We want to build a tracked bomb disposal robot with its own tool trailer, for works fire brigades at chemical plants. They have to open flanges, cut sheet and move suspect containers where nobody may stand, using the ordinary 230 V hand tools they already own, up to 1.5 kW. It should carry six tools and change between three of them with nobody near. I expect 40 sets a year.

Everything must go through an 850 mm clear opening. The complete set, trailer and tools included, should stay under 550 kg. The arm lifts 20 kg at full stretch, reaches 2.5 m up and 1.5 m ahead of the vehicle, and works all round. It should take hold of things up to 250 mm wide with 500 N. It drives at 2.5 km/h or better for an hour, climbs a 30° ramp alone and a steady 10° ramp with the trailer, and works at full stretch on a 10° cross-fall. Outdoors, in rain, −15 to +50 °C. The brigades charge at 24 V and tow with standard 50 mm balls, so stay with both. The hand must come off at an ISO 9409-1-50-4-M6 flange. Anyone who hits a stop button on the vehicle or the trailer must stop all of it.

Aim for 70,000 euros a set in parts and labour, and no more than 10,000 in tooling for the whole project. We're a normal special-vehicle builder: sheet metal, welding, machining, painting and electrical fitting in house, and suppliers for castings, forgings, gears, extrusions, plastics, rubber, springs and circuit boards. Service has to be possible in a brigade's own garage.

---

**What 20 kg at full stretch costs**

The arm sets the rest, so I begin there. I put the shoulder 715 mm above the floor and about 260 mm ahead of the middle of the tracks. An upper arm of 791 mm, a forearm of 445 mm that grows by 390, and 487 mm from wrist to jaw tips give 2,113 mm from the shoulder. That is 2.83 m up, and about 1.73 m ahead of the tracks.

A fixed forearm of the same reach would hold the jaws 1,322 mm from the elbow. Even with the elbow bent 145° and the hand in line, they would stay about 800 mm from the shoulder, too far out for a tool parked on the deck some 590 mm away. A telescope loses 390 mm of that when it is drawn in.

My mass estimates are 24 kg for the upper arm, 24 for the forearm with its camera and 8 for the hand. At full stretch the moment about the shoulder is (20 × 2.06 + 8 × 1.78 + 24 × 0.95 + 24 × 0.40) × 9.81 ≈ 860 N m. A cycloidal reducer of 121 to 1, rated 950 N m, covers it alone. A 300 W disc gearmotor with brake gives 165 / 121 = 1.4 rpm, about 8° a second.

That leaves 90 N m, which decides where the elbow's drive goes. On the elbow itself, its reducer, motor and clutch weigh about 11 kg, and 11 × 9.81 × 0.79 = 85 N m, less about 17 for the chain that this would save, uses up three quarters of the reserve. So the drive sits in the turret, and a duplex 12B chain inside the upper arm carries the torque over two sprockets of 15 teeth. The elbow needs about 365 N m of its 560; its reducer stands on the turret, so the shoulder's reducer is left with about 500. At 560 N m the chain pulls 560 / 0.0458 = 12.2 kN against 57.8 kN breaking load. The M12 turnbuckle is weaker: 12,200 / 84 mm² = 145 MPa, and a shock can double that, so it has to be of grade 8.8. It sets the chain's tension through a window in the arm's rear flank; afterwards the elbow's zero has to be taught again.

The upper arm is therefore a thin, long case, routed from thick 6061 plate and closed by a 12 mm side plate. It thins from 90 to 72 mm where the forearm swings past.

**Telescope, wrist and hand**

The inner tube slides in a PTFE bush 133 mm long, and the whole bush still bears at full stroke. PTFE grows about 1 mm round its circumference for 30 °C, so I slit the bush by 3 mm and let the slit take that up. A bronze key stops rotation, and a Tr12 × 3 screw moves the tube.

The wrist needs (20 × 0.43 + 8 × 0.16) × 9.81 ≈ 97 N m and gets 150, through a bevel pair and a small cycloidal reducer. The roll unit is a hollow strain wave reducer with the ISO flange on its output.

For the jaws, a screw that drives each finger separately would need two motors. One spindle nut moves both through 38 mm cranks and 160 mm parallel links. The nut's 6,400 N gives 6,400 × 38 × cos 20° / (2 × 160) = 714 N with the jaws shut, before friction, and more as they open. They open 300 mm.

**Turning all round without twisting the supply**

The turret turns ±205°. A 14 mm supply cable led straight up the axis would have at most 270 mm between the batteries and the turret's cover: 205° in 0.27 m is 760° a metre, and cable made for torsion bears about 180. A bought slip ring on the axis costs more than a cable but has no such limit. Its 80 A circuits pass the 58 A that the arm's drives and camera head draw together.

On a 10° cross-fall the stretched arm asks 95 kg m × 9.81 × sin 10° = 162 N m of the slew. A 95 N m gearmotor with pinion and gear of 18 and 62 teeth is rated at 300.

**Tracks from bought chain**

A moulded rubber belt needs a large mould and would eat the tooling money. I use 12B roller chain with tapped attachments, 72 laser-cut shoes a side, and a small rubber pad vulcanised to each. The pad's is the only mould in the project.

The sprocket has 42 teeth, so one turn moves 0.80 m; at 64 rpm that is 3.07 km/h. Each drive gives 110 N m rated and 330 peak on a 127.5 mm pitch radius, so both pull 1,726 N steadily and 5,177 N briefly. With a tenth of the weight as rolling drag, 549 kg on a 10° ramp takes 1,466 N. The vehicle alone, 424 kg with its tools, takes about 2,440 N at 30°.

Each road wheel trails on its own arm. If half the vehicle lands on one wheel, 2,080 N acts 45 mm outside the 25 mm journal's shoulder, which makes 94 N m. A side push of half that force at the tread, 108 mm below the axle, adds 112. Together that is 206 N m / 1,534 mm³ = 134 MPa. Even trebled by the notch at that shoulder, 402 MPa, it stays under the 650 at which quenched and tempered 42CrMo4 yields. The moment then enters the hull's side, so a folded channel along each side makes a closed box round the pivot bosses and takes it to the bulkheads. The idler's screws give 27 mm of travel. Removing one shoe's length of chain needs about 22, so a worn track can be shortened by one shoe.

**Mains tools**

The inverter and its two batteries weigh 35 kg. On the vehicle they would ride up every ramp, so they go on the trailer, which can be left behind when no mains tool is needed. The vehicle keeps four 12 V batteries, 24 V and 130 Ah.

Each tool is strapped to a common adapter. The jaws close into its grooves, over the ends of a cross pin that takes the feed force, and contacts on the upper jaw supply the tool. The three seats on the deck slope 52° in the arm's plane, so hand and forearm can stay in line while they set a tool down. Two pointed pins of unequal size allow one way round only, and a magnet holds the adapter. Three more tools ride on the trailer's lid as spares, which the crew moves across by hand.

**How it is made**

At 40 sets a year, patterns for the hull, elbow housing or wrist would spend the tooling budget, and their bearing and sealing faces would still need machining. So the hull, the turret's cheeks and walls and the trailer box are laser-cut, folded and welded 5052 sheet; arm, housings and hubs are milled or turned 6061; the trailer's frame is S235 tube and plate.

**Building and opening it**

The hull is welded and painted first, then gets its running gear. The turret is built on the bench together with the upper arm, but without its slew motor, so that it still turns freely. It hangs over the deck while supply and bus are plugged into the slip ring, then is screwed down and turned by hand to reach each screw. Slew motor, forearm, wrist and hand follow.

In the garage, the turret is turned sideways, off the hatch, and an isolator in the stern cuts the bank off. Then the tool rack and hatch come off, the electronics shelf lifts out whole, and the batteries follow one by one.

**Check against the brief**

- 850 mm opening: met. The trailer is 718 mm over its hub caps, the vehicle about 730 with a grinder overhanging one side.
- 550 kg: not shown yet. I estimate 406 for the vehicle, 37 for tools and adapters and 106 for the trailer, 549 kg together, with about 6 for the cables. That is only 1 under the limit, and the second contactor, safety chain and stronger rear bar asked for below will use it up. So the trailer's 10 mm lid has to be thinned to 6, which saves about 3.6 kg, and the set weighed before release. Six lead batteries of 23 kg would make it 609, so I use lithium iron phosphate ones of 13. In frost they need a heater, in use as well as at the charger, because the drives charge them downhill; they are ordered with one that works in both.
- 20 kg at full stretch: met on rated torque at shoulder, elbow and wrist, with the load's centre between the jaws.
- Reach: met, 2.83 m up and 1.73 m ahead. All round: met, though astern the arm has to pass above the parked tools; with the mains cord on, slew and roll keep within half a turn.
- Grip: 300 mm met; 714 N before friction, to be tested.
- Speed: met, 3.07 km/h. One hour: 3.1 kWh against 1.5 kW of motor output, to be tested.
- Ramps: force met if drag stays at a tenth of the weight, with 15 % in hand at 10°, and at 30° on peak torque only, 2,440 / 1,726 = 1.4 times the rated pull. How long the motors stand that, and what they give at +50 °C, has to come from their supplier; drag and grip to be tested.
- Cross-fall: slew torque met. About the track's outer edge I get 94 kg m holding against 77 tipping, so a tilt test is due. Lead batteries would hold with 40 × 0.31 ≈ 12 more, so it has to be done with the lighter ones.
- Tools: running power and number met, with 2 kW for 1.5 kW, six carried and three seats in the arm's reach; the change itself to be tested, and the inverter's surge rating to be checked against a tool's starting current.
- 24 V charging: met; the trailer's own charger needs 230 V, so its box has the same 24 V socket as the vehicle, each behind a 25 A fuse, and the batteries take the 28.8 V of a lead charger. 50 mm ball: met. ISO flange: met with screws, centring bore and the standard's 6 mm locating hole, which takes a pin in the palm; the gripper has to come off the palm before the flange's screws can be reached. Stop: met in the circuit while it is sound; either button opens the contactor and the inverter's enable. A welded contactor would keep the drives live, so a second one has to go in series.
- Rain and temperature: to be tested.
- Garage service: the way to batteries and electronics is drawn, as told above; a trial in a brigade's garage is due.
- Cost and tooling: not costed; quotes for the bought units and the pad's mould, and our own hours, are needed before release. Bought chain, folded sheet and machined plate instead of castings serve both.

Four weak spots remain. The shoulder's clutch sits before the reducer. At the motor's 12 N m it would pass 12 × 121 = 1,452 N m before losses, above the reducer's 1,150 peak, so it is set to 7 N m: 7 × 121 = 847 N m. If the reducer's losses are a fifth, about 680 of that reaches the arm and carries the 500 asked. A shock must also overcome those losses: the clutch slips only at 847 / 0.8 ≈ 1,060, so a test with shock loads has to show that it does so before the reducer breaks and drops the load. The elbow's clutch, at 7.5 N m, slips only at 7.5 × 121 / 0.8 ≈ 1,134, so it has to be set to 6, which still gives 6 × 121 × 0.8 ≈ 580. The hitch is for the trailer, not for dragging; if the trailer jams, the drives can pull with 5,177 N, and on a ramp a trailer that tears off runs away, so it needs a safety chain, which isn't in the model yet. At the ball, 130 mm above the upper bolts, that pull would bend a 10 mm bracket with 5,177 × 130 / 1,633 mm³ = 412 MPa, past its yield of 355, so it is 12 mm thick and gets 5,177 × 130 / 2,352 mm³ = 286. Its 20 mm bend is too tight for ordinary S355 of that thickness, so it is folded from the cold-forming grade S355MC. The 6 mm stern skin alone would get 5,177 × 130 / 2,100 mm³ = 320 MPa over its whole width, about twice its yield. So a steel plate as wide and thick as the bracket lies behind it and takes the pull up to the deck's rear bar. If the welds soften that bar to 65 MPa, it bears 65 × 20 × 25² / 4 = 203 N m together with the skin, and folds at about 8 × 203 / 0.29 = 5,600 N. That is only 8 % more than the drives can pull, and the hatch seal's groove takes about 3 % off, so the bar has to be reinforced and a pull test has to prove the stern. And the controller, not the structure, keeps the arm clear of rack and tracks, so its limits have to be worked out for every slew angle and tried out first.

design.py (build123d, millimetres) builds the pieces and their assembly, and ends with product, the parts list, where each made piece names the folder of its shop programs. Its other words: bodies: what moves as one, the first standing still; joins: how the copies of a body hold; joints: a tree, each at 0 in the pose drawn; loops: pins that close a linkage; couples: gears, screws, belts and cables; springs: their two ends; cables: drawn only; order: each copy with the way it comes from, and how far; show: about six seconds of the product at work; yearly: how many are made in a year; spec: the ratings, loads, sizes and flows of such a product; drives: what moves each axis; tools: tool points with their payload; tolerances: datums, sizes and fits that matter, by piece. Part 1 of 8:

FILE: design.py
"""Tracked manipulator of a works fire brigade, with its tool trailer. x is forward, y to its left, z up."""
import math
from collections import namedtuple
from functools import cache

from build123d import *


# Standard parts: coarse pitch, clearance hole, counterbore, and head diameter, height and key of each screw size
PITCH = {3: 0.5, 4: 0.7, 5: 0.8, 6: 1, 8: 1.25, 10: 1.5, 12: 1.75, 16: 2}
CLEARANCE = {3: 3.4, 4: 4.5, 5: 5.5, 6: 6.6, 8: 9, 10: 11, 12: 13.5, 16: 17.5}
COUNTERBORE = {3: 6.5, 4: 8, 5: 10, 6: 11, 8: 15, 10: 18, 12: 20}
HEADS = {"ISO4762": {3: (5.5, 3, 2.5), 4: (7, 4, 3), 5: (8.5, 5, 4), 6: (10, 6, 5), 8: (13, 8, 6), 10: (16, 10, 8), 12: (18, 12, 10)},
         "ISO7380": {3: (5.7, 1.65, 2), 4: (7.6, 2.2, 2.5), 5: (9.5, 2.75, 3), 6: (10.5, 3.3, 4), 8: (14, 4.4, 5), 10: (17.5, 5.5, 6), 12: (21, 6.6, 8)},
         "ISO10642": {4: (8.96, 2.48, 2.5), 5: (11.2, 3.1, 3), 6: (13.44, 3.72, 4), 16: (33.6, 8.8, 10)}, "ISO4017": {10: (16, 6.4, 16)}}
NUTS = {6: (10, 5.2, 7), 10: (16, 8.4, 11.4), 12: (18, 10.8, 14.4)}  # ISO 7040: across flats, height of the hexagon, and over the insert
TIGHT = 0.02  # a journal in a hub, or in the turning ring of a bearing
DOWEL_GRIP, DOWEL_PLAY = 0.025, 0.02  # a dowel pin's holes are reamed so much under size in one piece, and over size in the other
KEYS = {10: (3, 1.4), 14: (5, 2.3), 20: (6, 2.8)}  # DIN 6885: width, and depth in the hub
CAP, BUTTON, FLUSH, HEX = "ISO4762", "ISO7380", "ISO10642", "ISO4017"

# Hull
HULL_Y, HULL_SIDE, HULL_SKIN = 185, 10, 6  # half its width
HULL_IN = HULL_Y - HULL_SIDE
DECK, KEEL, STERN = 400, 80, -610
DECK_T = 20  # its tapped holes are blind
HULL_BEND = 10
NOSE_SEAM = (523, 207)
BELLY_PATH = [(STERN, DECK), (STERN, 130, HULL_BEND), (-560, KEEL, HULL_BEND), (440, KEEL, HULL_BEND), (511, 139, HULL_BEND), NOSE_SEAM]
NOSE_PATH = [NOSE_SEAM, (535, 275, HULL_BEND), (502, 340, HULL_BEND), (437, DECK, HULL_BEND), (355, DECK)]
HATCHWAY_X, HATCHWAY_Y = ((-585, -62), (-15, 325)), 145  # the openings under the hatch and the turret
SEAL_D, SEAL_GROOVE, SEAL_OUT = 4, (5, 3.1), 7  # the cord, its groove's width and depth, and how far it lies from the opening
HATCH_X, HATCH_T, PLATE_X, PLATE_T = (-608, -43), 6, (-40, 350), 15
RACK_Z, RACK_T = DECK + HATCH_T, 10
BULKHEAD_X, BULKHEAD_T = (-412, 305), 12
BATTERY, POLE_Y, POLE_D, POLE_HIGH = (175, 278, 190), 108, 18, 16
POLE_COVER_D, POLE_COVER_HIGH, FUSE_REACH = 34, 24, 42  # every pole has an insulated clamp, and a plus pole its fuse in it
BATTERY_X = [BULKHEAD_X[0] + BULKHEAD_T + (BATTERY[0] + 1) * (k + 0.5) + 0.5 for k in range(4)]
FLOOR_Z = KEEL + HULL_SKIN
LUG_X, LUG_Y, LUG_Z, LUG_T = [x - 55 for x in BATTERY_X[1:]], 129, FLOOR_Z + BATTERY[2] + 1.5, 10  # the front batteries slide in under these
SHELF_X, SHELF_Y, SHELF_Z, SHELF_T = (-580, -70), 86, LUG_Z + LUG_T, 5
EAR_X, EAR_Y, BUFFER_HIGH = (BULKHEAD_X[0] + BULKHEAD_T / 2, LUG_X[0]), 136, 13
STANDOFF, BOARD_T = 8, 1.6
BALL = (-760, 0, 375)  # the middle of the 50 mm tow ball
HITCH_Z, HITCH_T, HITCH_Y = 310, 12, 60
HITCH_PATH = [(STERN, 170), (STERN, HITCH_Z, 20), (BALL[0] - 35, HITCH_Z)]
HITCH_PLATE = [(-HITCH_Y, 150), (HITCH_Y, 150), (HITCH_Y, 300), (38, 325), (38, DECK - DECK_T - 2), (-38, DECK - DECK_T - 2), (-38, 325), (-HITCH_Y, 300)]

# Running gear
TRACK_Y, TRACK_WIDTH = 282.5, 120
SHOES, SHOE_LENGTH, SHOE_T, PAD_T = 72, 30, 4, 12
CHAIN_PITCH, CHAIN_ROLLER, CHAIN_PLATE, CHAIN_INSIDE, CHAIN_INNER, CHAIN_WIDTH = 19.05, 12.07, 16.1, 11.7, 15.6, 22.7  # ISO 606 12B-1
CHAIN_ROWS = 19.46  # ISO 606 12B-2: from one row to the other
PLATFORM = 13.5  # from the chain's pins to the shoe
WHEEL_D, WHEEL_WIDTH, WHEEL_WAIST, WHEEL_GAP = 184, 106, 140.6, 26
WHEEL_X = [-255 + 210 * k for k in range(4)]
WHEEL_RISE = 0.6  # a straight link spans the wheel's curve
WHEEL_Z = WHEEL_D / 2 + SHOE_T + PAD_T + WHEEL_RISE
WHEEL_BEARING, BEARING_CORNER, BEARING_AT, CAP_D, CAP_AT = (25, 52, 15), 1, (8, 66), 80, 88  # 6205-2RS
WHEEL_HUB_D, WHEEL_HUB_FLANGE, WHEEL_SEAT = 62, (92, 6), WHEEL_BEARING[1] - 2 * TIGHT  # an aluminium hub holds the turning outer rings
AXLE_D, AXLE_COLLAR, AXLE_FILLET, AXLE_SPIGOT = 35, (46, 6), 4, (25, 10.5)  # a screw from behind draws the collar onto the arm or slide
WHEEL_SEAL_T, WHEEL_PLAY, AXLE_WASHER = 7, 0.2, (10.5, 30, 2.5)
WHEEL_DISH, WHEEL_CAP_T = (136, 2), 16  # the dish's diameter and depth
CAP_RING, CAP_RING_AT = (76, 2.5), 8.5  # seals the cap and keeps it in
DRIVE, DRIVE_D, DRIVE_TEETH = (-505, 168), 280, 42
DRIVE_MOTOR_D, DRIVE_FLANGE_D, DRIVE_FACE = 140, 172, 130
SPROCKET_T, SPROCKET_BORE, DRIVE_BOSS_D = 10, 170, 216
IDLER_Z = 258
ROLLER, ROLLER_D, ROLLER_WIDTH = (-95, 288), 94, 96
PIVOT = (97, 55)  # from a road wheel to its pivot
LEVER_TIP, ANCHOR = (-63, 96), (22, 34)  # from a pivot to its lever's pin, and to the next spring's anchor
BUMP_D, BUMP_AT, BUMP_GAPS = 70, 100, (0, 5, 5, 0)  # the rubber rings, how far along the arms they lie, and the travel before each is met
SWING_Y, SWING_T, SWING_BUSH, SWING_EYES = 3, 20, (25, 32, 30), (23, 23)
SWING_END = SWING_Y + SWING_BUSH[2] + 0.9  # with the arm's end play
SPRING_COILS, SPRING_FREE, SPRING_HOOK = 22, 109, 10  # the hook: from a pin's middle to the first coil
SPRING_Y, SPRING_D, SPRING_WIRE, SPRING_PIN_D, SPRING_PIN_SHANK, SPRING_PIN_HEAD = 33.5, 20, 4, 10, 14, 16
PIVOT_BOSS, BOSS_NECK = (36, 30), 30  # welded to the hull's side; the stringer's web rests on its shoulder and is welded round its neck
STRINGER_X, STRINGER_Z, STRINGER_DEEP, STRINGER_T = (BULKHEAD_X[0], 498), (118, 212), 24, 4  # a channel that boxes in the bosses
STRINGER_NOTCH = (470, 138)  # clears the belly's rise
SLIDE_WIDTH, TENSION_X, TENSION_HIGH, TENSION_T, TENSION_ROWS = 50, (276, 436), 92, 30, 72
SLIDE_REAR, YOKE_X, YOKE_HIGH, PUSH_ROWS = 304, (540, 560), 100, 76

SLEW, LEAN, RAISE, DIP, PAN, TILT, SWIVEL = -24, 34, 7, 9, -16, 19, 6

# Turret: heights from the floor, x and y from the slewing axis
SLEW_X = 150
RING, RING_RACE, RING_HIGH = (115, 240), 178, 28
RING_Z = DECK + PLATE_T
COLLAR_D, COLLAR_Z = 320, RING_Z + RING_HIGH + 2
COLLAR_STEP = 4  # the collar's register on the outer ring
BASE_Z, BASE_T = COLLAR_Z + 14, 20
TOWER_Z = BASE_Z + BASE_T
SLEW_MODULE, SLEW_TEETH, PINION_TEETH, SLEW_BACKLASH, PINION_ANGLE = 3, 62, 18, 0.15, 240
SHOULDER, BARREL_D, DRUM_D = (90, 715), 174, 164
TOWER_FRONT, TOWER_REAR, TOWER_WALL, ROOF_SLOPE = SHOULDER[0] + BARREL_D / 2, -240, 8, 8
NEAR_COVER, NEAR_CHEEK, FAR_CHEEK, FAR_COVER = (-186, -180), (-45, -25), (70, 90), (129, 135)
LANE_FRONT, LANE_HIGH, LANE_FALL = 116, 540, 5  # the cover between the cheeks: its front wall, its height there, and its roof's slope
SPONGE, SPONGE_GAP = 3, 2  # the seals under the lane cover and the drum, free and squeezed
DRUM_END = 272
REDUCER_PILOT, REDUCER_FLANGE, REDUCER_BACK, BELL_END = 130, 155, 54, 82  # two diameters, and two places along a joint's axis from its cheek
DISC_MOTOR_D, ELBOW_MOTOR_END, SHOULDER_MOTOR_END = 134, 152, DRUM_END - FAR_CHEEK[0] - 6
REDUCER_RATIO = 121
SERVICE_COVER = (15, 150, 505, 672)
LAMP_PLATE, LAMP_PLATE_T = (-176, -49, 530, 636), 3
SLEW_BELL_HIGH, SLEW_BUSH = 55, (60, 65, 20)  # the bush bears the pinion's side force
SLIP_D, SLIP_Z, SLIP_FLANGE, SLIP_SEAT, SLIP_PLAY = 80, (340, 465), (92, 6), 90, 0.4  # the slip ring on the slewing axis, and its seat in the turret plate
SLIP_DRUM_D, SLIP_DRUM_Z, SLIP_NECK_D = 48, (350, 455), 36  # its rotor
SLIP_DISC_Z, SLIP_PIN_Y, SLIP_SLOT_PLAY = (468, 474), sum(NEAR_CHEEK) / 2, 0.2  # a pin in the near cheek's foot turns the rotor's disc by a radial slot
SLIP_PLUG_Z, TRUNK_PLUG, BUS_PLUG = 364, (36, 50), (20, 40)  # the keyed plugs on its housing: their height, and each one's diameter and length

# Upper arm: z along it from the shoulder
ELBOW_TEETH, ELBOW_TOOTH, ELBOW_LINKS = 15, 10.8, 98
UPPER_ARM = (ELBOW_LINKS - ELBOW_TEETH) * CHAIN_PITCH / 2
ARM_ROOT, ARM_TOP, ARM_WALL = 69, 64, 8.5
ARM_PLATE, ARM_THIN, ARM_WIDE, ARM_STEP = (-22, -10), 50, 68, 235
CASE_FLOOR, ARM_FLOOR, HOLLOW_FROM = 34, 58, 120
CHAIN_Y = (ARM_PLATE[1] + CASE_FLOOR) / 2
SPROCKET_ROWS, SPROCKET_HUB = (CHAIN_Y - CHAIN_ROWS / 2, CHAIN_Y + CHAIN_ROWS / 2), 72.5
CHAIN_HATCH_Z, CHAIN_HATCH, CHAIN_HATCH_T = 472, 39, 3  # in the rear flank, at the chain's turnbuckle: place, half its length, and its cover
ELBOW_BEARING, SLEEVE_BEARING, ELBOW_SEAL_D, ROOT_ROOM_D = (70, 110, 13), (60, 78, 10), 85, 100  # 16014 and 61812
ELBOW_SEAT, SLEEVE_SEAT = ELBOW_BEARING[1] - TIGHT, SLEEVE_BEARING[1] - TIGHT
AXLE_FROM, SLEEVE_END = ARM_PLATE[1] - ELBOW_BEARING[2], CASE_FLOOR + ELBOW_BEARING[2]
SPLINE = (8, 36, 40, 7)  # ISO 14: the splines' number, inner and outer diameter, and width
WIRE_Z, CAP_HIGH, CAP_DEEP, CAP_FLANGE = UPPER_ARM - 70, 15, 13, 5  # the wires pass under the elbow's cap into its hollow axle

# Forearm: x along it from the elbow
FORE_Y, HOUSING_Y, HOUSING_FLOOR, HOUSING_COVER = 24, (28, 142), 46, 6
HOUSING_REAR, HOUSING_FRONT, HOUSING_TOP, HOUSING_BOTTOM = -190, 150, 130, -90
HOUSING = [(HOUSING_REAR, HOUSING_TOP, 8), (HOUSING_REAR, -48, 12), (-160, HOUSING_BOTTOM, 12), (HOUSING_FRONT, HOUSING_BOTTOM, 4), (HOUSING_FRONT, 45, 12),
           (105, HOUSING_TOP, 6)]
HOUSING_ROOM = [(-174, 122, 11), (-174, -59.5, 11), (-158, -82, 11), (130, -82, 11), (130, 56, 11), (96, 122, 11)]
TUBE_AT, OUTER_TUBE, INNER_TUBE, STROKE = (92, -28), (108, 91), (90, 80), 390
TUBE_END, SADDLE_X = 368, (190, 300)
TUBE_REAR = HOUSING_ROOM[0][0] + BUFFER_HIGH  # drawn in, the inner tube meets a buffer
BUSH_FROM, BUSH_D, BUSH_SLIT, WIPER_T = 230, 97, 3, 5
KEY_X, KEY_WIDE, KEYWAY_DEEP, KEY_FLAT, KEY_FLANGE = (278, 338), 10, 3, (195, 347), 4  # on the underside, where no rain stands
REAR_PLUG, FRONT_PLUG, PLUG_WALL, CLUTCH_ROOM_D = (-96, -74), 42, 6, 40
COIL_Z, COIL_WAY_D, ROD_D, ROD_END = -10, 50, 10, 120  # the spiral cord to the wrist lies on a rod
SCREW_RISE, SCREW_LEAD, SCREW_END = 28, 3, REAR_PLUG[1] + STROKE + 2
FEED_MODULE, FEED_TEETH, FEED_WIDTH, FEED_BACKLASH, FEED_ANGLE = 1.5, 38, 10, 0.1, 74
WRIST_X, NECK, NECK_HIGH = 445, 76, 58
PAN_AT, TILT_Z, BRACKET_Y, CAMERA_SIZE, LAMP_Z, LAMP_SPACING = (-122, 112), 250, (40, 50), 80, 122, 46
LENS_Y = BRACKET_Y[1] + CAMERA_SIZE / 2

# Wrist and gripper: x from the pitch axis
WRIST_D, WRIST_Y, CHEEK_Y, PITCH_OFFSET = 100, (-32, 30), (40, 52), -14  # the pinion's teeth pass the reducer's back at 2
BEVEL_BACK, WRIST_BEARING = PITCH_OFFSET - 14, (25, 37, 7)  # 6805
HAND_WAY_Y, HAND_LOOP_X, HAND_LOOP_OUT = 15, 63, 100  # the hand's cable leaves the neck and enters the cheek equally far from the axis, so its loop rolls and doesn't twist
BEVEL_TEETH, BEVEL_WIDTH, BEVEL_BACKLASH, BEVEL_HUB = (18, 54), 8, 0.08, 24  # module 1
PINION_BEARING, SLEEVE_D, SLEEVE_X, PITCH_CLUTCH = (10, 22, 6), 28, (-NECK - 4, -34), 25  # 6900
BRIDGE, BRIDGE_HIGH, ROLL_FACE = (88, 108), 44, 128
PALM_T, GRIP_PLATE, LINK_Y, JAW_T = 12, (16.6, 24.6), (10.3, 16.3), 20
LINK, LINK_PIVOT, LINK_OFFSET, LINK_SWING, PALM_HIGH = 160, (171, 54), (-18, 26), 70, 94
CRANK, CRANK_LAG, NUT_LONG, FORK_HIGH = 38, 20, 28, 72  # the crank stands square to the spindle when the links have opened by its lag
GRIP_WALL, GRIP_PITCH, SPINDLE_END = (215, 233), 1.75, 145
LEAD_GROOVE, LEAD_COVER = (6.5, 8, 66), (23, 94, 1)  # the motor's lead lies in the palm under a cover: width, depth and end; width, length and thickness
JAW_PAD, JAW_LONG = 6, 160
GRIP_WIDTH, GRIP_SQUEEZE = 70, 0.5
GRIP_GROOVE, CONTACT_X = 10, 105  # how deep the jaws lie in an adapter, and where the upper one has its contacts
CROSS_PIN, NOTCH_DEEP, NOTCH_FLANK = 10, 6, 20  # an adapter's cross pin lies in a notch of each jaw

# Tool racks and adapters: an adapter's z runs from its seat to the tool, x along the tool
RACK_RADIUS, RACK_HEADINGS = 676, (191, 170, 149)  # each seat lies in the plane that the hand has at that slew
RACK = [(-225, -225, 15), (-225, 225, 15), (-575, 340, 15), (-635, 130, 30), (-635, -130, 30), (-575, -340, 15)]
POST, POST_HIGH, SEAT_SLOPE = (100, 70, 4), 235, 52
SEAT, SEAT_PINS, PIN_HIGH, PIN_TAPER = (190, 90, 10), ((22, 12), (-22, 10)), 26, 14  # x and diameter: unequal, so that a tool seats one way only
MAGNET_D, KEEPER_T = 25, 3  # holds an adapter on its seat
ADAPTER, ADAPTER_BLOCK, TOOL_Z = (170, 110, 60), (80, 50), 115
INSERT_D, INSERT_Z = 18, 37  # the adapter's contacts
TOOL_Y = 15  # where the gripper holds the adapter
CRADLE_X, CRADLE_T, CRADLE_Y, CRADLE_SLOPE, CRADLE_WEB, BAND_T = 54, 12, 42, 30, 5, 0.7  # a round tool is strapped into two V-shaped cradles
WRENCH_D, DRILL_D, GRINDER_D = 95, 110, 84
# The trailer's stands carry spares, which the crew sets into the vehicle's rack by hand
TABLE_PLAN = [(-325, -45, 20), (-235, -135, 30), (-40, -140, 60), (232, -40, 25), (232, 220, 15), (-120, 200, 40)]
STAND_HIGH, STAND_AT, TABLE_PLUG = 142, ((-215, -40, 235), (-30, -55, 268), (145, 35, 300)), (205, 195)  # x, y and heading

# Trailer: x from its axle
TRAILER_WHEEL, TYRE_WIDTH, TRAILER_TRACK, RIM_D = 390, 100, 308, 240
HITCH_X, TRAILER_PITCH = 800, 2
BOX_REAR, BOX_KINK, BOX_FRONT, BOX_Y, BOX_FRONT_Y, BOX_Z, BOX_TOP, BOX_SKIN = -362, 210, 422, 252, 228, 128, 598, 3
BED_T, RAIL, RAIL_WALL, RAIL_X = 4, 30, 2, (-385, 475)
HANGER_Y, HANGER_T, HANGER_HALF = BOX_Y - 14, 10, 55
RAIL_Y = HANGER_Y - HANGER_T - RAIL / 2
DRAWBAR, DRAWBAR_WALL, DRAWBAR_END = 50, 3, 650
STRAP_T, STRAP_Y = 3, 30
LID_T, LID_RIM, LID_GAP, GASKET_T = 10, 20, 4, 6  # spacers keep the gap
VENT_Y, VENT_Z, VENT_HOLE, VENT_FRAME = 85, 495, 125, (152, 12)  # a filter fan and its outlet cool the inverter; the box has no other opening

CUT = Mode.SUBTRACT
HERE = Location()
PX, NX, PY, NY, PZ, NZ = (1, 0, 0), (-1, 0, 0), (0, 1, 0), (0, -1, 0), (0, 0, 1), (0, 0, -1)

# A set of like screws: each seat lies under a head, its z pointing out of the work; grip is what the shank passes before its thread
Screws = namedtuple("Screws", "d length grip seats sunk kind", defaults=(0, CAP))
# A set of like dowel pins: each seat lies in the joint's face, its z pointing out of the piece that grips the pin
Dowels = namedtuple("Dowels", "d length proud seats")


def polar(radius, degrees):
    return radius * math.cos(math.radians(degrees)), radius * math.sin(math.radians(degrees))


def facing(way, *points):
    """A place at each point, with its z along way."""
    return [Location(Plane(point, x_dir=PZ if way[0] and way[1] else PY if way[0] else PX, z_dir=way)) for point in points]


def hole_circle(centre, diameter, angles):
    """Places on a circle about the z of centre."""
    return [centre * Pos(*polar(diameter / 2, angle)) for angle in angles]


def evenly(count, start=0):
    return [start + 360 * k / count for k in range(count)]


def within(frames, places):
    """Each of the places in each of the frames."""
    return [frame * place for frame in frames for place in places]


def rect(u0, u1, v0, v1, r=0):
    return [(u0, v0, r), (u1, v0, r), (u1, v1, r), (u0, v1, r)]


def outline(points):
    """A sketch through corners (u, v), or (u, v, radius) where they are rounded."""
    if not isinstance(points, list):
        return points
    with BuildSketch() as shape:
        Polygon(*[point[:2] for point in points], align=None)
        for point in points:
            if len(point) > 2 and point[2]:
                fillet(shape.vertices().sort_by_distance((*point[:2], 0))[0], point[2])
    return shape.sketch


def tangents(circles):
    """For circles (u, v, radius) taken anticlockwise: the angle at which a taut band leaves each one."""
    return [math.degrees(math.atan2(b[1] - a[1], b[0] - a[0]) - math.acos((a[2] - b[2]) / math.dist(a[:2], b[:2]))) for a,
            b in zip(circles, circles[1:] + circles[:1])]


def band(circles):
    """The closed line of a taut band round the circles."""
    leaves = tangents(circles)
    with BuildLine() as line:
        for k, (u, v, r) in enumerate(circles):
            after = circles[(k + 1) % len(circles)]
            CenterArc((u, v), r, leaves[k - 1], (leaves[k] - leaves[k - 1]) % 360)
            Line(Vector(u, v) + polar(r, leaves[k]), Vector(after[:2]) + polar(after[2], leaves[k]))
    return line.wire()


def lever(*circles):
    """A sketch with round ends and straight flanks."""
    return Sketch([Face(band(list(circles)))])


def grown(corners, by):
    """A rounded rectangle, so much larger all round."""
    (u0, v0, r), _, (u1, v1, _), _ = corners
    return rect(u0 - by, u1 + by, v0 - by, v1 + by, r + by)


def disc(d, u=0, v=0):
    return Sketch([Face(Wire.make_circle(d / 2, Plane((u, v, 0))))])


def strip(path, t):
    """The section of a bent sheet: path is its outside, with (u, v, inner radius) at each bend; the metal lies to its left."""
    ways = [(Vector(b[:2]) - Vector(a[:2])).normalized() for a, b in zip(path, path[1:])]
    right, left = [], []
    for point, before, after in zip(path, ways[:1] + ways, ways + ways[-1:]):
        across_bend = Vector(point[:2]) + Vector(-before.Y - after.Y, before.X + after.X) * (t / (1 + before.dot(after)))
        r, turns_left = point[2] if len(point) > 2 else 0, before.cross(after).Z > 0
        right.append((*point[:2], r and r + t * turns_left))
        left.append((across_bend.X, across_bend.Y, r and r + t * (not turns_left)))
    return right + left[::-1]


def plan(shape, z0, z1, mode=Mode.ADD):
    """Extrudes a sketch in x and y from z0 to z1."""
    extrude(Plane.XY.offset(z0) * outline(shape), amount=z1 - z0, dir=PZ, mode=mode)


def side(shape, y0, y1, mode=Mode.ADD):
    """Extrudes a sketch in x and z from y0 to y1."""
    extrude(Plane.XZ.offset(-y0) * outline(shape), amount=y1 - y0, dir=PY, mode=mode)


def across(shape, x0, x1, mode=Mode.ADD):
    """Extrudes a sketch in y and z from x0 to x1."""
    extrude(Plane.YZ.offset(x0) * outline(shape), amount=x1 - x0, dir=PX, mode=mode)


def turned(profile, at=HERE, mode=Mode.ADD):
    """Revolves corners (diameter, z), (diameter, z, chamfer) or (diameter, z, 0, radius) about the z of at."""
    corners, points = [Vector(d / 2, z) for d, z, *_ in profile], []
    for k, (corner, given) in enumerate(zip(corners, profile)):
        beside = (corners[k - 1], corners[(k + 1) % len(corners)])
        ends = [corner + (other - corner).normalized() * given[2] for other in beside] if len(given) == 3 else [corner]
        points += [(p.X, p.Y, *given[3:]) for p in ends]
    revolve(at * (Plane.XZ * outline(points)), Axis(at.position, at.z_axis.direction), mode=mode)


def rods(places, d, z0, z1, mode=Mode.ADD):
    """A cylinder from z0 to z1 at each place."""
    with Locations(*[place * Pos(0, 0, (z0 + z1) / 2) for place in places]):
        Cylinder(d / 2, z1 - z0, mode=mode)


def bores(places, d, z0, z1):
    rods(places, d, z0, z1, CUT)


def clear(screws, deep=None):
    """Clearance holes for a set of screws, with their counterbores or countersinks."""
    bores(screws.seats, CLEARANCE[screws.d], -(deep or screws.grip), 0)
    if screws.kind == FLUSH:
        head, high, _ = HEADS[FLUSH][screws.d]
        with Locations(*[seat * Pos(0, 0, (1 - high) / 2) for seat in screws.seats]):
            Cone(screws.d / 2, head / 2 + 1, high + 1, mode=CUT)
    elif screws.sunk:
        bores(screws.seats, COUNTERBORE[screws.d], 0, screws.sunk)


def tap(screws, further=0):
    """Tapped holes for a set of screws: two pitches past the tip, and the core drilled two more."""
    pitch = PITCH[screws.d]
    end = -screws.length - 2 * pitch - further
    bores(screws.seats, screws.d, end, 1 - screws.grip)
    bores(screws.seats, round(screws.d - pitch, 1), end - 2 * pitch, end)


def blind_holes(places, d, deep):
    """Reamed holes that end in the drill's point."""
    section = [(0, 0), (d, 0), (d, -deep), (0.3, -deep - 0.29 * d), (0, -deep - 0.29 * d)]
    for place in places:
        turned(section, place, CUT)


def grip_dowels(dowels, blind=False):
    if blind:
        blind_holes(dowels.seats, dowels.d - DOWEL_GRIP, dowels.length - dowels.proud + 0.5)
    else:
        bores(dowels.seats, dowels.d - DOWEL_GRIP, dowels.proud - dowels.length, 0)


def meet_dowels(dowels, deep=None):
    bores(dowels.seats, dowels.d + DOWEL_PLAY, 0, deep or dowels.proud + 2)


def standing(dowels, frame):
    """Where the foot of each pin lies."""
    return [frame * seat * Pos(0, 0, dowels.proud - dowels.length) for seat in dowels.seats]


def placed(screws, frames):
    """The same screws or dowels, repeated in each of the frames."""
    return screws._replace(seats=within(frames, screws.seats))


def all_round(tooth, teeth):
    """A sketch bounded by the line of one tooth, repeated."""
    return Sketch([Face(Wire([edge.rotate(Axis.Z, angle) for angle in evenly(teeth) for edge in tooth.edges()]))])


def gear_outline(module, teeth, backlash):
    """Involute teeth of 20 degrees with the root that a hob leaves, the first one on +x."""
    pitch_r = module * teeth / 2
    base_r, root_r, tip_r = pitch_r * math.cos(math.radians(20)), pitch_r - 1.25 * module, pitch_r + module
    involute = lambda r: math.tan(math.acos(min(base_r / r, 1))) - math.acos(min(base_r / r, 1))
    half = lambda r: math.degrees((math.pi * module / 2 - backlash) / (2 * pitch_r) + involute(pitch_r) - involute(r))
    foot_r = max(base_r, root_r + 0.45 * module)
    root = [(root_r + up * module, half(foot_r) + math.degrees(out * module / root_r)) for up, out in ((0, 0.31), (0.14, 0.11))] + [(foot_r, half(foot_r))]
    with BuildLine() as tooth:
        for s in (-1, 1):
            ThreePointArc(*[polar(r, s * half(r)) for r in (foot_r, (foot_r + tip_r) / 2, tip_r)])
            ThreePointArc(*[polar(r, s * angle) for r, angle in root])
        Line(polar(tip_r, -half(tip_r)), polar(tip_r, half(tip_r)))
        Line(polar(*root[0]), polar(root_r, 360 / teeth - root[0][1]))
    return all_round(tooth, teeth)


def pitch_radius(teeth):
    return CHAIN_PITCH / 2 / math.sin(math.pi / teeth)


def sprocket_outline(teeth):
    """Teeth for a 12B chain to ISO 606, the first gap on +x."""
    r, seat = pitch_radius(teeth), CHAIN_ROLLER / 2 + 0.15
    lip, tip = Vector(r, 0) + polar(seat, 120), Vector(polar(r + 5, 180 / teeth - math.degrees(1.5 / r)))
    next_gap = lambda point: Vector(point.X, -point.Y).rotate(Axis.Z, 360 / teeth)
    with BuildLine() as tooth:
        ThreePointArc((lip.X, -lip.Y), (r - seat, 0), lip)
        Polyline(lip, tip, next_gap(tip), next_gap(lip))
    return all_round(tooth, teeth)


def chain_links(circles, count):
    """The middle of each link of a chain that lies round the circles in x and z: x along the chain, z outward. The first pin lies at the back of the first circle."""
    line = band(circles)
    start = line.param_at_point((circles[0][0] - circles[0][2], circles[0][1], 0))
    pins = [line.position_at((start + k / count) % 1) for k in range(count)]
    middle = Vector(sum(c[0] for c in circles), sum(c[1] for c in circles)) / len(circles)
    places = []
    for a, b in zip(pins, pins[1:] + pins[:1]):
        out = Vector(b.Y - a.Y, a.X - b.X).normalized()
        out *= math.copysign(1, out.dot(a - middle))
        places.append(Location(Plane(((a.X + b.X) / 2, 0, (a.Y + b.Y) / 2), x_dir=(out.Y, 0, -out.X), z_dir=(out.X, 0, out.Y))))
    return places


# ---------------------------------------------------------------- Layout: frames and screws
SIDES = (-1, 1)
MIDDLE = TRACK_Y - HULL_Y  # from the hull's side to the middle of the track
WHEEL_IN = MIDDLE - WHEEL_WIDTH / 2
PIVOTS = [(x + PIVOT[0], WHEEL_Z + PIVOT[1]) for x in WHEEL_X]
SWING_SLOPE = math.degrees(math.atan2(PIVOT[1], PIVOT[0]))
SWING_FLANK = SWING_EYES[0] + (SWING_EYES[1] - SWING_EYES[0]) * BUMP_AT / math.hypot(*PIVOT)
BUMPS = [tuple(Vector(pivot) + Vector(-BUMP_AT, SWING_FLANK + BUMP_D / 2 + gap).rotate(Axis.Z, SWING_SLOPE))[:2] for pivot, gap in zip(PIVOTS, BUMP_GAPS)]
ANCHORS = [(x + ANCHOR[0], z + ANCHOR[1]) for x, z in PIVOTS[:2]]
SLEEVES = PIVOTS + BUMPS
LEVER_TIPS = [(x + LEVER_TIP[0], z + LEVER_TIP[1]) for x, z in PIVOTS[1:3]]
SPRING_LENGTH = math.dist(ANCHORS[0], LEVER_TIPS[0]) - 2 * SPRING_HOOK


def track_circles(idler_x):
    wheel = WHEEL_D / 2 - PLATFORM + WHEEL_RISE
    return [(*DRIVE, pitch_radius(DRIVE_TEETH)), (WHEEL_X[0], WHEEL_Z, wheel), (WHEEL_X[3], WHEEL_Z, wheel), (idler_x, IDLER_Z, wheel),
            (*ROLLER, ROLLER_D / 2 - PLATFORM + 0.3)]


IDLER_X = 515  # slid forward until the track is taut
for _ in range(6):
    IDLER_X += (2 * SHOES * CHAIN_PITCH - band(track_circles(IDLER_X)).length) / 1.7
TRACK_LINKS = chain_links(track_circles(IDLER_X), 2 * SHOES)
TRACKS = [Pos(0, s * TRACK_Y, 0) for s in SIDES]
SHOE_SEATS = [link * Pos(0, 0, PLATFORM) for link in TRACK_LINKS[::2]]


def outboard(points, out=0, sides=SIDES):
    """Places on the hull's sides at points (x, z), their z pointing outward; the right side comes first."""
    return [facing((0, s, 0), (x, s * (HULL_Y + out), z))[0] for s in sides for x, z in points]


def flat_outboard(points, out, t):
    """Places for a plate of thickness t that stands off the hull's sides, the same way up on both."""
    return [Pos(x, s * (HULL_Y + out + t / 2) - t / 2, z) for s in SIDES for x, z in points]


def spring_places():
    return [Location(Plane(Vector(a[0], s * (HULL_Y + SPRING_Y), a[1]) + way * SPRING_HOOK, x_dir=PY, z_dir=way))
            for s in SIDES for a, b in zip(ANCHORS, LEVER_TIPS) for way in [Vector(b[0] - a[0], 0, b[1] - a[1]).normalized()]]


FLIP = Rot(180, 0, 0)
WHEEL_AXES = [(x, WHEEL_Z) for x in WHEEL_X] + [(IDLER_X, IDLER_Z)]
AXLE_END = WHEEL_IN + BEARING_AT[1] + WHEEL_BEARING[2] + WHEEL_PLAY
ROLLER_END = MIDDLE + ROLLER_WIDTH / 2 - 10
TENSION_PLAN = rect(*TENSION_X, -TENSION_HIGH / 2, TENSION_HIGH / 2, 6)
SLIDE_WAY = rect(TENSION_X[0] + 16, TENSION_X[1] + 12, -SLIDE_WIDTH / 2 - 0.2, SLIDE_WIDTH / 2 + 0.2, 6)
TENSIONERS = outboard([(0, IDLER_Z)])
SHOE_SCREWS = Screws(5, 10, SHOE_T, facing(PZ, (0, -6, SHOE_T), (0, 6, SHOE_T)), kind=BUTTON)
DRIVE_SCREWS = Screws(6, 20, 10, hole_circle(Pos(0, 0, 10), 158, evenly(10)))
HUB_SCREWS = Screws(8, 30, 16, hole_circle(Pos(0, 0, DRIVE_FACE + 16), 84, evenly(12)), kind=BUTTON)
SPROCKET_SCREWS = Screws(8, 40, 28, hole_circle(Pos(0, 0, MIDDLE - 23) * FLIP, 194, evenly(6)), 10)
AXLE_SCREWS = Screws(10, 20, AXLE_WASHER[2], [Pos(0, 0, AXLE_END + AXLE_WASHER[2])], kind=BUTTON)
ROOT_SCREWS = Screws(16, 35, SWING_T - AXLE_SPIGOT[1], [FLIP], kind=FLUSH)  # tightened to 80 kN, its head flush with the back of the arm or slide
AXLE_FEET = [place for s in SIDES for place in outboard(WHEEL_AXES[:4], SWING_Y, [s]) + outboard(WHEEL_AXES[4:], 0, [s])]
WHEEL_HUB_SCREWS = Screws(6, 20, WHEEL_HUB_FLANGE[1], hole_circle(FLIP, 77, evenly(3, 60)), kind=FLUSH)
ROLLER_SCREWS = Screws(8, 16, 2, [Pos(0, 0, ROLLER_END + 2.4)], kind=BUTTON)
HEAVY_WASHER = (10.5, 25, 4)
ROLLER_BOLTS = Screws(10, 25, 6, [Pos(0, 0, -HULL_SIDE - HEAVY_WASHER[2]) * FLIP])
PIVOT_BOLTS = Screws(12, 65, SWING_END + HULL_SIDE + 1.5, [Pos(0, 0, SWING_END + 3)], kind=BUTTON)
PULLER = Screws(6, 7, 0, [Pos(0, 0, WHEEL_CAP_T)])  # a screw in this thread draws a wheel's cap
TENSION_SCREWS = Screws(8, 40, TENSION_T, facing(PZ, *[(TENSION_X[0] + 16 + 32 * k, s * TENSION_ROWS / 2, TENSION_T) for k in range(5) for s in SIDES]),
                        kind=BUTTON)
PUSH_LONG = 160  # their tips bear on the block; they draw the idler up to 27 further forward
PUSH_SCREWS = Screws(10, PUSH_LONG, TENSION_X[1] + PUSH_LONG - YOKE_X[1], facing(PX, *[(TENSION_X[1] + PUSH_LONG, s * PUSH_ROWS / 2, SWING_T / 2) for s in SIDES]),
                     kind=HEX)
HATCHWAYS = [rect(*x, -HATCHWAY_Y, HATCHWAY_Y, 12) for x in HATCHWAY_X]
HATCH_SCREWS, PLATE_SCREWS, RACK_SCREWS = [Screws(d, length, grip, facing(PZ, *[(x, s * 167, DECK + grip) for x in row for s in SIDES]), kind=BUTTON) for d,
                                           length, grip, row in (
    (6, 16, HATCH_T, (-202, -63)), (8, 25, PLATE_T, (-22, 28, 235, 285, 335)), (6, 25, HATCH_T + RACK_T, (-590, -400, -245)))]
SHELF_SCREWS = Screws(5, 12, SHELF_T, facing(PZ, *[(x, s * EAR_Y, SHELF_Z + SHELF_T) for x in EAR_X for s in SIDES]))
LUGS = [Pos(x, 0, 0) * Rot(0, 0, 90 - 90 * s) for s in SIDES for x in LUG_X]
HITCH_BOLTS = Screws(10, 45, 2 * HITCH_T + HULL_SKIN, facing(NX, *[(STERN - HITCH_T, s * 38, z) for s in SIDES for z in (195, 245)]))
ON_SHELF = Pos(0, 0, SHELF_Z + SHELF_T)
AMPLIFIER_AT = [ON_SHELF * Pos(x, 0) for x in (-430, -321)]
RADIO_AT, CONTACTOR_AT, FUSE_AT, CONTROLLER_AT = [ON_SHELF * Pos(x, 0) * Rot(0, 0, turn) for x, turn in ((-531, 0), (-236, 0), (-182, 0), (-115, 90))]
UNIT_SCREWS = Screws(5, 10, 4, facing(PZ, (0, -74, 4), (0, 74, 4)))
SHELF_UNITS = [*AMPLIFIER_AT, CONTACTOR_AT, FUSE_AT, RADIO_AT]
CONTROLLER, AMPLIFIER = (110, 80), (60, 78)  # the boards
PLUGS = {"supply": (-13, 33.5), "motor": (5, 33.5), "bus": (13, -33.5), "bus on": (13, -25.5), "encoders": (-8, -33.5), "brake": (-25, -22.5)}  # on an amplifier board
PLUG_HIGH = {"supply": 28, "motor": 28, "bus": 7, "bus on": 7, "encoders": 7, "brake": 10}  # mated: XT60 with its solder cups, JST GH and JST XH
STERN_STOP, STERN_KEY, STERN_CAMERA, STERN_LINK, STERN_SOCKET, STERN_VENT, STERN_ISOLATOR = facing(NX,
        *[(STERN, y, z) for y, z in ((120, 345), (60, 350), (-115, 345), (-55, 360), (-115, 280), (-115, 220), (135, 275))])
POLE_SEATS = [[Pos(x, s * POLE_Y, FLOOR_Z + BATTERY[2]) for x in BATTERY_X] for s in SIDES]  # on the left, the middle two are plus and the outer two minus
CORNER_BUFFERS = Screws(8, 8, 0, [Pos(-247, s * 205, RACK_Z + RACK_T) for s in SIDES] + [Pos(328, 135, RING_Z)])
DRAIN = facing(NZ, (-450, 0, KEEL))[0]
NOSE_CAMERA = facing((68, 0, -12), (529, 0, 241))[0]


def board_holes(size):
    return [Pos(u * (size[0] / 2 - 4.5), v * (size[1] / 2 - 4.5)) for u in SIDES for v in SIDES]


def board_studs(size, boards):
    return Screws(3, 5, 0, within(boards, board_holes(size)))


def board_screws(size, boards):
    return Screws(3, 6, BOARD_T, within([board * Pos(0, 0, STANDOFF + BOARD_T) for board in boards], board_holes(size)))

TURRET = Pos(SLEW_X, 0, 0) * Rot(0, 0, SLEW)
UPPER = TURRET * Pos(SHOULDER[0], 0, SHOULDER[1]) * Rot(0, -LEAN, 0)
FORE = UPPER * Pos(0, FORE_Y, UPPER_ARM) * Rot(0, LEAN - RAISE, 0)
ON_TUBE = Pos(0, *TUBE_AT)
TUBE = FORE * ON_TUBE
WRIST = TUBE * Pos(WRIST_X, 0, 0)
HAND = WRIST * Rot(0, DIP, 0)
ALONG_X, ALONG_Y = facing(PX, (0, 0, 0))[0], facing(PY, (0, 0, 0))[0]
PAN_BASE = Pos(*PAN_AT, HOUSING_TOP)
PAN_HEAD = FORE * PAN_BASE * Rot(0, 0, PAN)
CAMERA = PAN_HEAD * Pos(0, 0, TILT_Z - HOUSING_TOP) * Rot(0, TILT, 0)

ROOF = Pos(SHOULDER[0], 0, SHOULDER[1]) * Rot(0, -ROOF_SLOPE, 0) * Pos(0, 0, BARREL_D / 2)
ROOF_REAR = (ROOF * Pos(-300, 0, 0)).position
TOWER_PATH = [(TOWER_FRONT, TOWER_Z), (TOWER_FRONT, SHOULDER[1] + BARREL_D / 2 * math.tan(math.radians(45 + ROOF_SLOPE / 2)), BARREL_D / 2 - TOWER_WALL),
              (ROOF_REAR.X, ROOF_REAR.Z, 16), (TOWER_REAR, 660, 16), (TOWER_REAR, TOWER_Z)]
TOWER = [(*p[:2], p[2] + TOWER_WALL) if len(p) > 2 else p for p in TOWER_PATH]
LANE_ROOF = Pos(LANE_FRONT, 0, LANE_HIGH) * Rot(0, LANE_FALL, 0)
LANE_PATH = [(LANE_FRONT, TOWER_Z + SPONGE_GAP), (LANE_FRONT, LANE_HIGH, 16),
             (TOWER_REAR, LANE_HIGH + (LANE_FRONT - TOWER_REAR) * math.tan(math.radians(LANE_FALL)), 16), (TOWER_REAR, TOWER_Z + SPONGE_GAP)]
SHOULDER_DRIVE, ELBOW_DRIVE = facing(PY, (SHOULDER[0], FAR_CHEEK[0], SHOULDER[1]))[0], facing(NY, (SHOULDER[0], NEAR_CHEEK[1], SHOULDER[1]))[0]
JOINT_DRIVES = [TURRET * SHOULDER_DRIVE, TURRET * ELBOW_DRIVE]
SHOULDER_OUTPUT, ELBOW_OUTPUT = UPPER * facing(PY, (0, FAR_CHEEK[0], 0))[0], UPPER * facing(NY, (0, NEAR_CHEEK[1], 0))[0]
PINION = Pos(*polar(SLEW_MODULE * (SLEW_TEETH + PINION_TEETH) / 2, PINION_ANGLE), TOWER_Z) * Rot(0, 0, PINION_ANGLE)
PINION_PHASE = Rot(0, 0, ((SLEW + PINION_ANGLE) * SLEW_TEETH - 180) / PINION_TEETH)
SLEW_READER = facing(PX, (49, 0, 26))[0]
AERIAL, CONDUIT = ROOF * Pos(-245, -105, 0), ROOF * Pos(-135, -85, 0)
CORD_GLANDS = [*facing(NX, (TOWER_REAR, -100, 510)), ROOF * Pos(-62, -68, 0)]  # the tool cord passes through the near tower, clear of the arm's lane
TURRET_LAMPS = facing(PX, (TOWER_FRONT, -140, 603), (TOWER_FRONT, -66, 603))
TOWER_BOARDS = facing(NY, *[(-178, NEAR_CHEEK[0], z) for z in (530, 612, 694)])
TOWER_FUSES = facing(NY, (-122, NEAR_CHEEK[0], 635))[0] * Rot(0, 0, 90)
FUSE_BLOCK_SCREWS = Screws(4, 10, 4, facing(PZ, (-37, 0, 4), (37, 0, 4)))
WAY_X, WAY_Z = -110, 527  # the cable hole in each cheek
INNER_RING_SCREWS = Screws(8, 25, PLATE_T, hole_circle(Pos(0, 0, DECK) * FLIP, 139, evenly(8)))
OUTER_RING_SCREWS = Screws(8, 20, 5, hole_circle(Pos(0, 0, COLLAR_Z + 5), 217, evenly(8, 15)), 9)
SLEW_GEAR_SCREWS = Screws(8, 35, 25, hole_circle(Pos(0, 0, RING_Z + RING_HIGH + 25), 139, evenly(8, 22.5)), 11)
COLLAR_SCREWS = Screws(8, 35, 18, hole_circle(Pos(0, 0, COLLAR_Z - COLLAR_STEP) * FLIP, 278, (-165, -122, -55, -10, 28, 62, 90, 150)))
COLLAR_DOWELS = Dowels(8, 28, 10, hole_circle(Pos(0, 0, BASE_Z), 278, (0, 180)))
CHEEK_SCREWS = Screws(8, 30, 10, facing(NZ, *[(x, sum(y) / 2, BASE_Z + 10) for y in (FAR_CHEEK, NEAR_CHEEK) for x in (-215, -170, -115, 105, 155)]), 10)
CHEEK_DOWELS = Dowels(8, 36, 16, facing(PZ, *[(x, sum(y) / 2, TOWER_Z) for y in (FAR_CHEEK, NEAR_CHEEK) for x in (-192, 130)]))
SLEW_BELL_SCREWS = Screws(6, 25, 12, hole_circle(PINION * Pos(0, 0, -12) * FLIP, 82, (-100, -35, 35, 100)), 8)
SLEW_BELL_DOWELS = Dowels(6, 20, 8, hole_circle(PINION * FLIP, 82, (-68, 68)))
SLEW_MOTOR_SCREWS = Screws(5, 20, 8, hole_circle(Pos(0, 0, SLEW_BELL_HIGH + 8), 84, evenly(4, 15)))
SLIP_CIRCLE = 106
SLIP_SCREWS = Screws(5, 16, SLIP_FLANGE[1], hole_circle(Pos(0, 0, DECK - SLIP_FLANGE[1]) * FLIP, SLIP_CIRCLE, evenly(4, 45)))
SLIP_PINS = Dowels(6, 28, 12, facing(NZ, (0, SLIP_PIN_Y, TOWER_Z)))
TRUNK_SOCKET, BUS_SOCKET = [facing((0, s, 0), (0, s * SLIP_D / 2, SLIP_PLUG_Z))[0] for s in SIDES]
REDUCER_SCREWS = Screws(6, 30, 14, hole_circle(Pos(0, 0, 34), 142, evenly(12, 15)))
BELL_SCREWS = Screws(5, 30, 20, hole_circle(Pos(0, 0, REDUCER_BACK + 20), 104, evenly(4, 45)), 8)
DISC_MOTOR_SCREWS = Screws(5, 25, 15, hole_circle(Pos(0, 0, BELL_END + 15), 104, evenly(4)), 100)
READER_SCREWS = Screws(3, 20, 14, facing(PZ, (-35, -7, REDUCER_BACK + 14), (-35, 7, REDUCER_BACK + 14)))
READER_WAY = 202.5  # where the reader's lead leaves the bell
DRUM_SCREWS = Screws(5, 16, 6, hole_circle(Pos(0, 0, DRUM_END - FAR_CHEEK[0]), 70, evenly(4, 45)), kind=BUTTON)
WALL_SPOTS = [(TOWER_FRONT - 4, 520), (TOWER_FRONT - 4, 700),
              *[((ROOF * Pos(u, 0, -4)).position.X, (ROOF * Pos(u, 0, -4)).position.Z) for u in (-20, -150, -265)], (TOWER_REAR + 4, 630),
              (TOWER_REAR + 4, 520)]
NEAR_COVER_SCREWS = Screws(4, 16, 6, facing(NY, *[(x, NEAR_COVER[0], z) for x, z in WALL_SPOTS]), kind=BUTTON)
FAR_COVER_SCREWS = Screws(4, 16, 6, facing(PY, *[(x, FAR_COVER[1], z) for x, z in WALL_SPOTS if math.dist((x, z), SHOULDER) > BARREL_D / 2 + 6]), kind=BUTTON)
LANE_SPOTS = [(LANE_ROOF * Pos(u, 0, -TOWER_WALL / 2)).position for u in (-55, -155, -245)]
LANE_SCREWS = Screws(4, 30, 20, [seat for way, y in ((PY, FAR_CHEEK[1]), (NY, NEAR_CHEEK[0]))
                                 for seat in facing(way, *[spot + (0, y, 0) for spot in LANE_SPOTS])])
SERVICE_SCREWS = Screws(6, 12, 5, facing(NY, *[(x, NEAR_COVER[0] - 5, z) for x, z in ((28, 525), (72, 660), (125, 655), (137, 520))]), kind=BUTTON)
SERVICE_GLAND, SERVICE_SOCKET = facing(NY, (36, NEAR_COVER[0] - 5, 594), (115, NEAR_COVER[0] - 5, 594))
VIDEO_SOCKET = facing(NY, (8, NEAR_COVER[0], 686))[0]
AERIAL_SCREWS = Screws(5, 16, TOWER_WALL, facing(NZ, (0, -25, -TOWER_WALL), (0, 25, -TOWER_WALL)))


def arm_flank(z):
    """Half the upper arm's depth at z."""
    return ARM_ROOT + (ARM_TOP - ARM_ROOT) * z / UPPER_ARM


ARM_OUTLINE, CHAIN_ROOM = [lever((0, 0, ARM_ROOT - wall), (0, UPPER_ARM, ARM_TOP - wall)) for wall in (0, ARM_WALL)]
ARM_HOLLOW = lever(*[(0, z, arm_flank(z) - ARM_WALL - 4) for z in (HOLLOW_FROM, UPPER_ARM - ARM_STEP - 70)])
ELBOW_AXIS = facing(PY, (0, 0, UPPER_ARM))[0]
ARM_CIRCLE = 70

ARM_SCREWS = Screws(10, 25, ARM_WIDE - ARM_FLOOR, hole_circle(facing(NY, (0, ARM_FLOOR, 0))[0], ARM_CIRCLE, evenly(8)))
ARM_DOWEL_ANGLE = 22.5  # the pilot centres the arm, and one dowel in a radial slot clocks it
ARM_DOWELS = Dowels(10, 24, ARM_WIDE - ARM_FLOOR, hole_circle(facing(NY, (0, ARM_WIDE, 0))[0], ARM_CIRCLE, [ARM_DOWEL_ANGLE]))
ARM_DOWEL_SLOT = lever(*[(*polar(ARM_CIRCLE / 2 + s, ARM_DOWEL_ANGLE), (ARM_DOWELS.d + DOWEL_PLAY) / 2) for s in SIDES])
ARM_PLATE_T = ARM_PLATE[1] - ARM_PLATE[0]
ARM_PLATE_SCREWS = Screws(4, 25, ARM_PLATE_T, facing(NY, *[(s * (arm_flank(z) - ARM_WALL / 2), ARM_PLATE[0], z) for z in range(0, 760, 78) for s in SIDES
                                                           if s > 0 or abs(z - CHAIN_HATCH_Z) > CHAIN_HATCH]), kind=BUTTON)
ARM_PLATE_DOWELS = Dowels(4, 20, 10, facing(NY, *[(s * (arm_flank(z) - ARM_WALL / 2), ARM_PLATE[1], z) for z in (50, 690) for s in SIDES]))
OIL_SCREWS = Screws(8, 10, 0, facing(PX, *[(arm_flank(z), 22, z) for z in (260, 450)]), kind=BUTTON)  # they close the holes through which the chain is oiled
ELBOW_CAP_SCREWS = Screws(4, 12, CAP_FLANGE, hole_circle(facing(NY, (0, ARM_PLATE[0] - CAP_FLANGE, UPPER_ARM))[0], 118, evenly(6)), kind=BUTTON)
CHAIN_WINDOW = rect(-ARM_ROOT - 12, -ARM_TOP + ARM_WALL + 12, CHAIN_HATCH_Z - CHAIN_HATCH, CHAIN_HATCH_Z + CHAIN_HATCH, 11)
ARM_TAPER = math.degrees(math.asin((ARM_ROOT - ARM_TOP) / UPPER_ARM))
CHAIN_COVER = Pos(-arm_flank(CHAIN_HATCH_Z), 0, CHAIN_HATCH_Z) * Rot(0, ARM_TAPER, 0) * facing(NX, (0, CHAIN_Y, 0))[0]
CHAIN_COVER_SCREWS = Screws(4, 10, CHAIN_HATCH_T, [Pos(u, s * (CHAIN_HATCH + 7), CHAIN_HATCH_T) for u in (0, 30) for s in SIDES], kind=BUTTON)
FIN_SCREWS = Screws(5, 20, 10, facing(PX, *[(ARM_ROOT + 9, ARM_WIDE - 7, z) for z in (100, 150)]), 40)
CLIPS = facing(NY, (-13, ARM_PLATE[0], 375), (-25, ARM_PLATE[0], UPPER_ARM - 100))
CLIP_SCREWS = Screws(5, 10, 2, [Pos(0, 0, 2)])
ARM_GLAND = facing(NX, (-arm_flank(270), (CASE_FLOOR + ARM_FLOOR) / 2, 270))[0]
WIRE_HOLE = facing(PY, (0, ARM_PLATE[0], WIRE_Z))[0]
ELBOW_CAP, ELBOW_CAP_BOSS, ELBOW_CAP_ROOM = [lever((0, WIRE_Z, small), (0, UPPER_ARM, large)) for small, large in ((20, ARM_TOP - 1), (15, 24), (11, 14))]
CHAIN_RUN = pitch_radius(ELBOW_TEETH) - 0.33  # the mean radius of the links' polygon
ELBOW_CHAIN = chain_links([(0, z, CHAIN_RUN) for z in (0, UPPER_ARM)], ELBOW_LINKS)
TURNBUCKLES = [min(range(1, ELBOW_LINKS, 2), key=lambda k: (ELBOW_CHAIN[k].position - (-CHAIN_RUN, 0, CHAIN_HATCH_Z)).length)]
ELBOW_SCREWS = Screws(8, 25, 9, hole_circle(facing(PY, (0, HOUSING_Y[0] + 9, 0))[0], 54, (40, 80, 160, 200, 280, 320)), 9)
ELBOW_DOWELS = Dowels(10, 36, HOUSING_FLOOR - HOUSING_Y[0], hole_circle(facing(PY, (0, HOUSING_Y[0], 0))[0], 54, evenly(3)))
HOUSING_SCREWS = Screws(4, 16, HOUSING_COVER, facing(PY,
        *[(x, HOUSING_Y[1] + HOUSING_COVER, z) for x, z in ((-182, 110), (-182, -40), (-120, -86), (0, -86), (120, -86), (134, 62), (85, 126), (-40, 126))]),
        kind=BUTTON)
TUBE_SCREWS = Screws(5, 35, 20, hole_circle(facing(NX, (HOUSING_FRONT - 20, 0, 0))[0], 99.5, (50, 130, 230, 270, 310)))
SADDLE_Z, SADDLE_HIGH = OUTER_TUBE[0] / 2 - 2, 28
SADDLE = rect(SADDLE_X[0] + 1, SADDLE_X[1] - 1, -20, 20, 6)
SADDLE_SCREWS = Screws(6, 25, 19, facing(PZ, (202, 0, SADDLE_Z + 19), (220, 0, SADDLE_Z + 19)), 9)
SADDLE_CLIP = facing(NY, (250, -20, SADDLE_Z + SADDLE_HIGH / 2))[0] * Rot(0, 0, 90)
KEY_SCREWS = Screws(5, 10, KEY_FLANGE, facing(NZ, *[(x, 0, -SADDLE_Z - KEY_FLANGE) for x in (204, 220)]), kind=BUTTON)
KEY_PLAN = rect(KEY_FLAT[0] + 1, KEY_FLAT[1] - 1, -10, 10, 4)
ROD_SCREWS = Screws(5, 25, HOUSING_ROOM[0][0] - HOUSING_REAR, facing(NX, (HOUSING_REAR, 0, COIL_Z)), kind=BUTTON)
GRIPPER_CAMERA_SCREWS = Screws(5, 16, 5, facing(PZ, (243, 0, SADDLE_Z + SADDLE_HIGH + 5), (258, 0, SADDLE_Z + SADDLE_HIGH + 5)))
PLUG_FACE = WRIST_X - NECK
PLUG_SCREWS = Screws(5, 12, 4.6, [Pos(x, 0, 0) * Rot(angle, 0, 0) * Pos(0, 0, INNER_TUBE[0] / 2 - 0.4) for x,
                                  angles in ((sum(REAR_PLUG) / 2, (60, 110, 250, 300)), (PLUG_FACE - 24, (20, 160, 200, 340))) for angle in angles], kind=FLUSH)
FEED_SCREW = ALONG_X * Pos(0, SCREW_RISE)
FEED_MOTOR = FEED_SCREW * Pos(*polar(FEED_MODULE * FEED_TEETH, FEED_ANGLE))
FEED_GEAR_X, FEED_BRACKET_X = -173, -160
NUT_SCREWS = Screws(4, 12, 4, facing(NX, *[(REAR_PLUG[0] - 4, s * 17, SCREW_RISE - 6) for s in SIDES]), kind=BUTTON)
